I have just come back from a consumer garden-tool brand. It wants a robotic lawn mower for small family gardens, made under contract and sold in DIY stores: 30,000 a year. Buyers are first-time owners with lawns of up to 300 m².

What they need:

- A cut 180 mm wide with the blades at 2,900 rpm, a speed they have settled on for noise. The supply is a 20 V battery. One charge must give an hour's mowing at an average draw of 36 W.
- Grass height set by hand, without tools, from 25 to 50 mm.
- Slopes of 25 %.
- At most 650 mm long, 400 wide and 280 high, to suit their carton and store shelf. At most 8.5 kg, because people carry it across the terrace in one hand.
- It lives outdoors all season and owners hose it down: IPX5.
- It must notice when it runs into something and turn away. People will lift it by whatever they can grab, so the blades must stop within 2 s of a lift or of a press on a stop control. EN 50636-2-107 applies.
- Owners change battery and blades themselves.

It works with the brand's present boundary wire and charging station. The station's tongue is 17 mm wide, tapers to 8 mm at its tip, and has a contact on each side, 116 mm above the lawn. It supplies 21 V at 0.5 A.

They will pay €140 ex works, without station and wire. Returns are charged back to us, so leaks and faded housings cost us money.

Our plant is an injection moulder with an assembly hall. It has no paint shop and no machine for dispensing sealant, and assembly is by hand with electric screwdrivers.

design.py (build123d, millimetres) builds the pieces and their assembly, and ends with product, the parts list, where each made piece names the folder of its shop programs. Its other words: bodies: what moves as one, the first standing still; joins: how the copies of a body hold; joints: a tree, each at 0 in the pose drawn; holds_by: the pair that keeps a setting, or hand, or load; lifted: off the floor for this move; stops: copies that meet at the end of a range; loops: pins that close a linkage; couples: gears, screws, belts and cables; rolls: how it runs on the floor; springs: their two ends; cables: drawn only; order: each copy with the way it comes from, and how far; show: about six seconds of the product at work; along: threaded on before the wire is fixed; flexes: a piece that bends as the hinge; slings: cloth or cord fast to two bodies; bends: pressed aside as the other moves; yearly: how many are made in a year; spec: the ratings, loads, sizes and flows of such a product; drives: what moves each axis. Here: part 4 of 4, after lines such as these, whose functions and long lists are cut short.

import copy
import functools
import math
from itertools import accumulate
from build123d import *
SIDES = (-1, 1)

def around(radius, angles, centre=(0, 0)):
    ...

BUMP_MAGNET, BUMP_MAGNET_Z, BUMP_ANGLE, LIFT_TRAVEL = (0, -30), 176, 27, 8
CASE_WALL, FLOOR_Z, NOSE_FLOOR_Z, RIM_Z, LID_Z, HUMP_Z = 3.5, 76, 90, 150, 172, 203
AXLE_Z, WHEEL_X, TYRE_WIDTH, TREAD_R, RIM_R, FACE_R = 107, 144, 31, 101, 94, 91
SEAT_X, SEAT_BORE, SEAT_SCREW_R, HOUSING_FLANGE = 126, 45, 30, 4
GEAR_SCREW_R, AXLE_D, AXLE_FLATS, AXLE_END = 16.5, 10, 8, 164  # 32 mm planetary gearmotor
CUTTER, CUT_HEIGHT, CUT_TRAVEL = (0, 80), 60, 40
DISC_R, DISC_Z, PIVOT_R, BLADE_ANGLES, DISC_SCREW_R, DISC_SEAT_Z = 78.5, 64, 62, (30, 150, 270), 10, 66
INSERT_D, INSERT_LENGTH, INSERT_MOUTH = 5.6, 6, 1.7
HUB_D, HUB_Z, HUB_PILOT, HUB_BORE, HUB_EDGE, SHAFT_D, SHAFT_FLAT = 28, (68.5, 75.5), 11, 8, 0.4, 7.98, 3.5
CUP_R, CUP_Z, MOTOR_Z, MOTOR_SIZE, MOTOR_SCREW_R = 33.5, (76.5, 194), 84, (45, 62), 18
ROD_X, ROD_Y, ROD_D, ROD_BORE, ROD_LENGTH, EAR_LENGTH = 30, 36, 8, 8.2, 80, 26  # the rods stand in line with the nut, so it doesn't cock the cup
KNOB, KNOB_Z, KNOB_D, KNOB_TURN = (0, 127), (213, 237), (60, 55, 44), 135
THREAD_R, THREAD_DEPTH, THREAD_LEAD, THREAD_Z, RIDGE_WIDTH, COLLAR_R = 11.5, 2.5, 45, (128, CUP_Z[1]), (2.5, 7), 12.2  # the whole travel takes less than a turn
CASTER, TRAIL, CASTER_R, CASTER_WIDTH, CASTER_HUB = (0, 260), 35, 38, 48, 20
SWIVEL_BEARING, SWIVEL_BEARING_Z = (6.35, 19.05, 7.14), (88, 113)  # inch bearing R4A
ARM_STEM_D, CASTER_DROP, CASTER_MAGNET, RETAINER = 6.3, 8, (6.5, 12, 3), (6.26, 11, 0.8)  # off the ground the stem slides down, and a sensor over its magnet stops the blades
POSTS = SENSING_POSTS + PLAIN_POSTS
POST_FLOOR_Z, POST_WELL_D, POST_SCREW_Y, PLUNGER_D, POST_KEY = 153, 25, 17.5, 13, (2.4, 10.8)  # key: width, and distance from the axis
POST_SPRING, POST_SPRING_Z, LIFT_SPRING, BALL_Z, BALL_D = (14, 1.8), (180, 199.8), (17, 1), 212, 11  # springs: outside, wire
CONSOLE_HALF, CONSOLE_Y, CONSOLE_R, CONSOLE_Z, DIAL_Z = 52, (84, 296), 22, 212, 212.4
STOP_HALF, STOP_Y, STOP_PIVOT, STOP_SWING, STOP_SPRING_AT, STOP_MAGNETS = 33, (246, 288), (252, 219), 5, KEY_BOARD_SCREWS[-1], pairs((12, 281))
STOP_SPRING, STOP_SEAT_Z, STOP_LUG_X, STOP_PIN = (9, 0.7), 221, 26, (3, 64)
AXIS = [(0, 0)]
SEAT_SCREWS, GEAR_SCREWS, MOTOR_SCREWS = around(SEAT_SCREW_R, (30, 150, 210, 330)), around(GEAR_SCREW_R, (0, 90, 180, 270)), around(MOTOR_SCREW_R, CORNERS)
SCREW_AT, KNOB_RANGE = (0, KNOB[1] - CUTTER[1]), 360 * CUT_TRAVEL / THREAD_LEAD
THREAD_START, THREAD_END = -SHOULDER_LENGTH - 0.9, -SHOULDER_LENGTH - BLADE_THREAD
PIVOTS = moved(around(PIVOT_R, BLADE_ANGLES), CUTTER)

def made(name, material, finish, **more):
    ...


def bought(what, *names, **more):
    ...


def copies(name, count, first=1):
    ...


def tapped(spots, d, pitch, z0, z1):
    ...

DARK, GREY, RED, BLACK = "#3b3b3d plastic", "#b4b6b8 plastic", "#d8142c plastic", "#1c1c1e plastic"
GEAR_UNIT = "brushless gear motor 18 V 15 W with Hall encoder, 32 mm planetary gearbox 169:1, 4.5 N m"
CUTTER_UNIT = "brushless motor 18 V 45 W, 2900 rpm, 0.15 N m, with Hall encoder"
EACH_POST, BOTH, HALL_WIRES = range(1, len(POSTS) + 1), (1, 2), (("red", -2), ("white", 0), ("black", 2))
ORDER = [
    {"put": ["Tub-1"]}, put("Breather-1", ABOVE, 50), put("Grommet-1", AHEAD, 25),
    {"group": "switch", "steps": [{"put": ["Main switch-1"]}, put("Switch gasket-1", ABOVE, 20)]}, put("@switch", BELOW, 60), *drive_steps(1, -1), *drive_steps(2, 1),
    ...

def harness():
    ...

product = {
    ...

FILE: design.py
    "pieces": {
        **made("Shell", "ASA", DARK), **made("Skirt", "ASA", DARK), **made("Top surround", "ASA", GREY), **made("Top panel", "ASA", GREY),
        **made("Right trim", "ASA", GREY), **made("Left trim", "ASA", GREY), **made("Tub", "ASA", BLACK), **made("Lid", "ASA", "#a01822 plastic"),
        **made("Hatch", "ASA", BLACK), **made("Hatch gasket", "foam", "black foam"), **made("Battery pad", "foam", "dark grey foam"),
        **made("Console", "ASA", BLACK), **made("Console gasket", "foam", "black foam"), **made("Light guide", "PC", "clear"),
        **made("Start key", "silicone", "#4a4a4c plastic"), **made("Key frame", "ASA", BLACK), **made("Stop button", "ASA", RED), **made("Height knob", "ASA", "#58585a plastic"),
        **made("Port block", "ASA", BLACK), **made("Charging contact", "phosphor bronze", "nickel", flexible=True),
        **made("Main board", "FR4", "green"), **made("Key board", "FR4", "green"), **made("Loop sensor board", "FR4", "green"), **made("Hall sensor board", "FR4", "green"),
        **made("Drive housing", "PBT-GF30", BLACK), **made("Wheel hub", "sintered stainless steel", "stainless steel"),
        **made("Wheel body", "ASA", RED), **made("Tread", "TPU", "black rubber"),
        **made("Wheel face", "ASA", "#a4a6a8 plastic"), **made("Wheel cap", "ASA", "#a4a6a8 plastic"),
        **made("Motor cup", "PA6-GF30", BLACK), **made("Cutter guide", "PA6-GF30", BLACK), **made("Height screw", "acetal (POM)", "white plastic"),
        **made("Detent leaf", "acetal (POM)", "white plastic", flexible=True), **made("Bellows", "rubber EPDM", "black rubber"), **made("Guard", "PP", BLACK),
        **made("Disc hub", "aluminium 6061-T6", "aluminium", threads=[
            *tapped(around(DISC_SCREW_R, BLADE_ANGLES), 4, 0.7, *HUB_Z), {"male": False, "d": 4, "pitch": 0.7, "from": [0, HUB_D / 2, sum(HUB_Z) / 2], "to": [0, HUB_BORE / 2, sum(HUB_Z) / 2]}]),
        **made("Cutting disc", "PA6-GF30", BLACK), **made("Blade", "stainless steel 420", "stainless steel"),
        **made("Blade screw", "stainless steel 304", "stainless steel", threads=[{"male": True, "d": 4, "pitch": 0.7, "from": [0, 0, THREAD_START], "to": [0, 0, THREAD_END]}]),
        **made("Caster arm", "stainless steel 304", "stainless steel"), **made("Caster housing", "PBT-GF30", BLACK), **made("Caster shield", "PA6-GF30", BLACK),
        **made("Caster wheel half", "PP", BLACK), **made("Plunger", "acetal (POM)", "white plastic"), **made("Post cap", "PA6-GF30", BLACK),
        **made("Ball stud", "acetal (POM)", "white plastic"), **made("Socket", "rubber EPDM", "black rubber"), **made("Post boot", "rubber EPDM", "black rubber"),
        **made("Lift spring", "stainless steel 304", "stainless steel"), **made("Post spring", "stainless steel 304", "stainless steel"), **made("Stop spring", "stainless steel 304", "stainless steel"),
        **bought(GEAR_UNIT, "Gearmotor", material="steel", finish="steel", grams=490, threads=tapped(GEAR_SCREWS, 3, 0.5, SEAT_X, SEAT_X - 6)),
        **bought(GEAR_UNIT, "Gearmotor shaft", material="stainless steel", finish="stainless steel", threads=tapped(AXIS, 5, 0.8, AXLE_END, AXLE_END - 14)),
        **bought(CUTTER_UNIT, "Cutter motor", material="steel", finish="steel", grams=410, threads=tapped(MOTOR_SCREWS, 3, 0.5, MOTOR_Z, MOTOR_Z + 6)),
        **bought(CUTTER_UNIT, "Cutter motor shaft", material="stainless steel", finish="stainless steel"),
        **bought("lithium-ion battery pack 5S1P 18650, 18 V (20 V max) 2.5 Ah 45 Wh, with protection board and thermistor", "Battery", finish="#2f6fd0 plastic", grams=260),
        **bought("BEARING 6900", "Axle bearing outer ring", "Axle bearing inner ring"),
        **bought("sealed stainless ball bearing R4A-2RS 6.35 x 19.05 x 7.14", "Swivel bearing outer ring", "Swivel bearing inner ring", material="stainless steel", finish="stainless steel"),
        **bought("shaft lip seal 10 x 22 x 6 NBR", "Axle seal", material="rubber NBR", finish="black rubber"),
        **bought("shaft lip seal 8 x 16 x 4 NBR", "Cutter seal", material="rubber NBR", finish="black rubber"),
        **bought("ORING 45x2", "Housing O-ring"), **bought("ORING 16x2", "Height screw O-ring"), **bought("ORING 3x1.5", "Screw seal"),
        **bought("ORING 11.5x1.5", "Knob O-ring"), **bought("ORING 25x1.5", "Post O-ring"),
        **bought("EPDM foam seal cord 4 mm, joined to a ring", "Cord seal", material="foam", finish="light grey foam"),
        **bought("rubber sealing grommet for an 11 mm hole in a 3.5 mm wall, with two 1.3 mm holes for 1.7 mm wires", "Grommet", material="rubber EPDM", finish="black rubber"),
        **bought("sealed snap-in rocker switch, on-off, 10 A 24 V DC, IP67, for a 19.4 x 12.9 hole in a 1.25 to 2 mm panel", "Main switch", material="PA6", finish=BLACK),
        **bought("silicone panel gasket for a 19.4 x 12.9 rocker switch", "Switch gasket", material="silicone", finish="black rubber"),
        **bought("tinned crimp ring terminal M3 for 0.5 mm2, with adhesive-lined heat-shrink sleeve", "Ring terminal", material="copper", finish="tin"),
        **bought("stainless stepless ear clamp for 66 mm, band 7 x 0.6", "Bellows clamp", material="stainless steel", finish="stainless steel"),
        **bought("FOOT 16x8", "Buffer"), **bought("nickel-plated neodymium ring magnet 12 x 6.5 x 3", "Caster magnet", material="steel", finish="nickel"),
        **bought("self-adhesive breather vent 14 mm, membrane on a PET carrier", "Breather", material="PET", finish="white plastic"),

        **bought("stainless push-on retainer for a 6.35 mm shaft", "Retainer", material="stainless steel", finish="stainless steel"),
        **bought("ISO2338 8x80", "Guide rod"), **bought("knurled stainless hinge pin 3 x 64, for 2.95 mm holes in plastics", "Stop pin", material="stainless steel", finish="stainless steel"),
        **bought("knurled brass heat-set insert M4 x 6, self-locking, with a counterbored mouth", "Blade insert", material="brass", finish="brass", threads=tapped(AXIS, 4, 0.7, -INSERT_MOUTH, -INSERT_LENGTH)),
        # The stop magnets go in with their south pole down, which raises the sensors' output; one that is missing or reversed reads as "stop"
        **bought("MAGNET 6x3", "Stop magnet"), **bought("MAGNET 5x4", "Lift magnet"), **bought("MAGNET 10x5", "Collision magnet"),
        **bought("stainless fender washer M5, 5.3 x 20 x 1.2", "Wheel washer", material="stainless steel", finish="stainless steel"),
        **bought("ISO7089 M6", "Caster washer", finish="stainless steel"),
        **{name: {"bought": f"{size} with nylon locking patch", "finish": "stainless steel"} for name, size in (
            ("Gearmotor screw", "ISO7380 M3x8"), ("Cutter motor screw", "ISO7380 M3x12"), ("Disc screw", "ISO7380 M4x8"), ("Wheel screw", "ISO7380 M5x16"), ("Hub screw", "ISO4026 M4x10"))},
        **bought("TAPPING 4.2x16", "Lid screw", "Housing screw", "Guide screw", finish="stainless steel"),
        **bought("TAPPING 3.5x13", "Hatch screw", "Port screw", "Caster screw", finish="stainless steel"),
        **bought("TAPPING 2.9x9.5", "Main board screw", "Loop board screw", "Key board screw", "Hall board screw", "Contact screw", "Console screw", "Detent screw", "Guard screw",
                 "Post screw", "Top screw", "Skirt screw", finish="stainless steel")},
    "bodies": {
        "chassis": ["Tub-1"],
        **{side: [f"{name}-{k}" for name in ("Gearmotor shaft", "Axle bearing inner ring", "Wheel hub", "Wheel body", "Tread", "Wheel face", "Wheel cap", "Wheel washer", "Wheel screw")]
           for k, side in zip(BOTH, ("left wheel", "right wheel"))},
        "knob": ["Height screw-1", "Height knob-1", "Knob O-ring-1"],
        "carrier": ["Motor cup-1", "Cutter motor-1", "Cutter seal-1", "Guard-1", "Bellows-1", "Bellows clamp-1", *copies("Cutter motor screw", 4), *copies("Screw seal", 4, 9), *copies("Guard screw", 3)],
        "disc": ["Cutter motor shaft-1", "Disc hub-1", "Hub screw-1", "Cutting disc-1", *copies("Disc screw", 3), *copies("Blade insert", 3), *copies("Blade screw", 3)],
        **{f"blade {k}": [f"Blade-{k}"] for k in (1, 2, 3)},
        "swivel": copies("Swivel bearing inner ring", 2),
        "caster": ["Caster arm-1", "Caster shield-1", "Caster magnet-1", *copies("Retainer", 4), *copies("Caster washer", 2)],
        "caster wheel": copies("Caster wheel half", 2),
        "stop button": ["Stop button-1", *copies("Stop magnet", 2)],
        "plungers": [*copies("Plunger", 4), *copies("Lift magnet", 2), *copies("Post spring", 4)],
        **{f"stud {k}": [f"Ball stud-{k}"] for k in EACH_POST},
        "shell": ["Shell-1", "Skirt-1", "Top surround-1", "Top panel-1", "Right trim-1", "Left trim-1", "Collision magnet-1", *copies("Socket", 4),
                  *copies("Top screw", 18), *copies("Skirt screw", 6)]},
    # The axle bearings' inner rings sit tight on k6 shafts, which are drawn at their nominal size
    "joins": [
        ["Breather-1", "Tub-1", "glue"], ["Grommet-1", "Tub-1", "snap"], ["Battery pad-1", "Hatch-1", "glue"], ["Light guide-1", "Console-1", "glue"],
        ["Stop pin-1", "Console-1", "press"], *([f"Stop magnet-{k}", "Stop button-1", "glue"] for k in BOTH), ["Collision magnet-1", "Shell-1", "glue"],
        ["Height knob-1", "Knob O-ring-1", "press"], ["Knob O-ring-1", "Height screw-1", "press"], ["Cutter seal-1", "Motor cup-1", "press"],
        ["Caster wheel half-1", "Caster wheel half-2", "weld"], ["Caster shield-1", "Caster arm-1", "press"], ["Main switch-1", "Tub-1", "snap"],
        ["Bellows clamp-1", "Bellows-1", "clamp"], *([name, "Lid-1", "glue"] for name in copies("Buffer", 4)), *([name, "Caster arm-1", "press"] for name in copies("Retainer", 4)),
        *([f"{a}-{k}", f"{b}-{k}", how] for k in BOTH for a, b, how in (
            ("Axle bearing outer ring", "Drive housing", "press"), ("Axle bearing inner ring", "Gearmotor shaft", "press"), ("Axle seal", "Drive housing", "press"),
            ("Wheel body", "Wheel hub", "overmould"), ("Tread", "Wheel body", "overmould"), ("Wheel cap", "Wheel face", "snap"), ("Lift magnet", "Plunger", "press"))),
        *([f"{a}-{k}", b, "press"] for k in BOTH for a, b in (("Guide rod", "Cutter guide-1"), ("Swivel bearing outer ring", "Caster housing-1"))),
        *([name, "Cutting disc-1", "press"] for name in copies("Blade insert", 3)),
        *(join for k in EACH_POST for join in ([f"Post spring-{k}", f"Plunger-{k}", "press"], [f"Socket-{k}", "Shell-1", "snap"], [f"Post spring-{k}", f"Ball stud-{k}", "press"]))],
    "joints": [
        *({"name": side, "type": "hinge", "on": "chassis", "moves": side, "at": [s * WHEEL_X, 0, AXLE_Z], "axis": [1, 0, 0]} for s, side in zip(SIDES, ("left wheel", "right wheel"))),
        {"name": "knob", "type": "hinge", "on": "chassis", "moves": "knob", "at": [*KNOB, HUMP_Z], "axis": [0, 0, 1], "range": [0, KNOB_RANGE],
         "holds_by": ["Detent leaf-1", "Height screw-1"]},
        {"name": "cutting height", "type": "slide", "on": "chassis", "moves": "carrier", "at": [ROD_X, CUTTER[1] + ROD_Y, CUP_Z[1]], "axis": [0, 0, 1], "range": [-CUT_TRAVEL, 0]},
        {"name": "cutter", "type": "hinge", "on": "carrier", "moves": "disc", "at": [*CUTTER, MOTOR_Z], "axis": [0, 0, 1]},
        *({"name": f"blade {k}", "type": "hinge", "on": "disc", "moves": f"blade {k}", "at": [x, y, CUT_HEIGHT], "axis": [0, 0, 1]} for k, (x, y) in enumerate(PIVOTS, 1)),
        {"name": "caster swivel", "type": "hinge", "on": "chassis", "moves": "swivel", "at": [*CASTER, SWIVEL_BEARING_Z[1]], "axis": [0, 0, 1]},
        {"name": "caster drop", "type": "slide", "on": "swivel", "moves": "caster", "at": [*CASTER, SWIVEL_BEARING_Z[1]], "axis": [0, 0, 1], "range": [-CASTER_DROP, 0],
         "holds_by": "load", "lifted": True},
        {"name": "caster wheel", "type": "hinge", "on": "caster", "moves": "caster wheel", "at": [0, CASTER[1] + TRAIL, CASTER_R], "axis": [1, 0, 0]},
        {"name": "stop", "type": "hinge", "on": "chassis", "moves": "stop button", "at": [0, *STOP_PIVOT], "axis": [-1, 0, 0], "range": [0, STOP_SWING]},
        {"name": "shell lift", "type": "slide", "on": "chassis", "moves": "plungers", "at": [*POSTS[0], LID_Z], "axis": [0, 0, 1], "range": [0, LIFT_TRAVEL]},
        *({"name": "shell bump" if k == 1 else f"post {k}", "type": "hinge", "on": "plungers", "moves": f"stud {k}", "at": [x, y, sum(POST_SPRING_Z) / 2], "axis": [-1, 0, 0],
           "range": [-BUMP_ANGLE, BUMP_ANGLE], "flexes": f"Post spring-{k}"} for k, (x, y) in enumerate(POSTS, 1)),
        {"name": "shell socket", "type": "hinge", "on": "stud 1", "moves": "shell", "at": [*POSTS[0], BALL_Z], "axis": [1, 0, 0]}],
    "loops": [{"between": ["shell", f"stud {k}"], "type": "ball", "at": [x, y, BALL_Z], "axis": [1, 0, 0]} for k, (x, y) in enumerate(POSTS, 1) if k > 1],
    "stops": [
        {"joint": "cutting height", "at": 0, "between": ["Motor cup-1", "Height screw-1"]}, {"joint": "cutting height", "at": -CUT_TRAVEL, "between": ["Motor cup-1", "Height screw-1"]},
        {"joint": "stop", "at": 0, "between": ["Stop button-1", "Console-1"]}, {"joint": "stop", "at": STOP_SWING, "between": ["Stop button-1", "Console-1"]},
        {"joint": "shell lift", "at": 0, "between": ["Plunger-1", "Lid-1"]}, {"joint": "shell lift", "at": LIFT_TRAVEL, "between": ["Plunger-1", "Post cap-1"]},
        {"joint": "shell bump", "at": BUMP_ANGLE, "between": ["Shell-1", "Buffer-1"]}, {"joint": "shell bump", "at": -BUMP_ANGLE, "between": ["Shell-1", "Buffer-3"]},
        {"joint": "caster drop", "at": 0, "between": ["Caster shield-1", "Swivel bearing inner ring-1"]},
        {"joint": "caster drop", "at": -CASTER_DROP, "between": ["Retainer-1", "Swivel bearing inner ring-2"]}],
    "couples": [{"follows": "cutting height", "drive": "knob", "ratio": -THREAD_LEAD / 360, "between": ["Motor cup-1", "Height screw-1"]}],
    "bends": [["Detent leaf-1", "Height screw-1"], *([name, "Shell-1"] for name in copies("Buffer", 4))],
    "springs": [
        {"copy": "Stop spring-1", "from": ["chassis", [*STOP_SPRING_AT, CONSOLE_Z]], "to": ["stop button", [*STOP_SPRING_AT, STOP_SEAT_Z + 1]]},
        *({"copy": f"Lift spring-{k}", "from": ["plungers", [x, y, POST_FLOOR_Z + 3]], "to": ["chassis", [x, y, LID_Z]]} for k, (x, y) in enumerate(POSTS, 1))],
    "slings": [["Bellows-1", "chassis", "carrier"], *([f"Post boot-{k}", "chassis", f"stud {k}"] for k in EACH_POST)],
    "drives": [
        *({"joint": side, "by": [f"Gearmotor-{k}", f"Gearmotor shaft-{k}"], "rated": 2.6, "peak": 4.5, "speed": 198} for k, side in zip(BOTH, ("left wheel", "right wheel"))),
        {"joint": "cutter", "by": ["Cutter motor-1", "Cutter motor shaft-1"], "rated": 0.13, "peak": 0.3, "speed": 17400}],
    "rolls": {"along": [0, -1, 0], "wheels": [["left wheel", "Tread-1"], ["right wheel", "Tread-2"], ["caster wheel", "Caster wheel half-1", "Caster wheel half-2"]]},
    # Rails: battery 18 V (21 V full), 7 A fuse and main switch, to the three bridges; 5 V 0.3 A from a step-down converter, for the motors' Hall encoders and the buzzer;
    # 3.3 V 0.1 A from a regulator, for controller, radio and sensors; the station's 21 V 0.5 A comes from the contacts by two wires, a diode and a transistor.
    # The station also feeds the converter, so that a flat pack is charged; off the station the converter stops at 14.4 V, before the pack's protection does.
    # Each wheel motor (1.6 A peak) and the cutter motor (5 A peak) has a three-phase bridge on the main board and one eight-core lead for windings and encoder:
    # 3 x 0.25 + 5 x 0.08 mm2 for a wheel, 3 x 0.75 + 5 x 0.14 mm2 for the cutter. Battery and main switch: 0.75 and 1 mm2.
    # Lift sensors of the posts and collision sensor: three wires each. Lift sensor of the caster, and boundary coils at each end: a four-core lead each.
    # Start key, lamps and the two stop channels: a ten-core lead.
    # Either stop channel, a break in their lead, a lift sensor or the tilt sensor on the main board clears a latch: the controller brakes all motors, and 0.9 s later a gate,
    # past the controller, shuts the wheel motors' bridges off and shorts the cutter motor's windings.
    # They stay off until the start key is pressed.
    "cables": harness(),
    "order": ORDER,
    "show": [{"move": {"knob": 240}, "seconds": 1.2}, {"move": {"roll": 500, "cutter": 2880}, "seconds": 2.3, "steady": True}, {"move": {"shell bump": BUMP_ANGLE}, "seconds": 0.3},
             {"move": {"shell bump": 0, "caster swivel": 180, "roll": 350, "cutter": 4320}, "seconds": 1.5}, {"move": {"stop": STOP_SWING}, "seconds": 0.3},
             {"move": {"stop": 0, "shell lift": LIFT_TRAVEL, "caster drop": -CASTER_DROP}, "seconds": 0.4}, {"move": {"shell lift": 0, "caster drop": 0}, "seconds": 0.3}],
    "spec": {"grams": 7300,  # an estimate for the mower without its station
             "size": [360, 575, 248], "volts": 18, "watts": 36, "run_hours": 1, "use": "outdoor, wet", "rpm": 2900,  # draw, run time and speed are estimates too
             "ip": 45}}  # the rating is IPX5, with no figure for dust
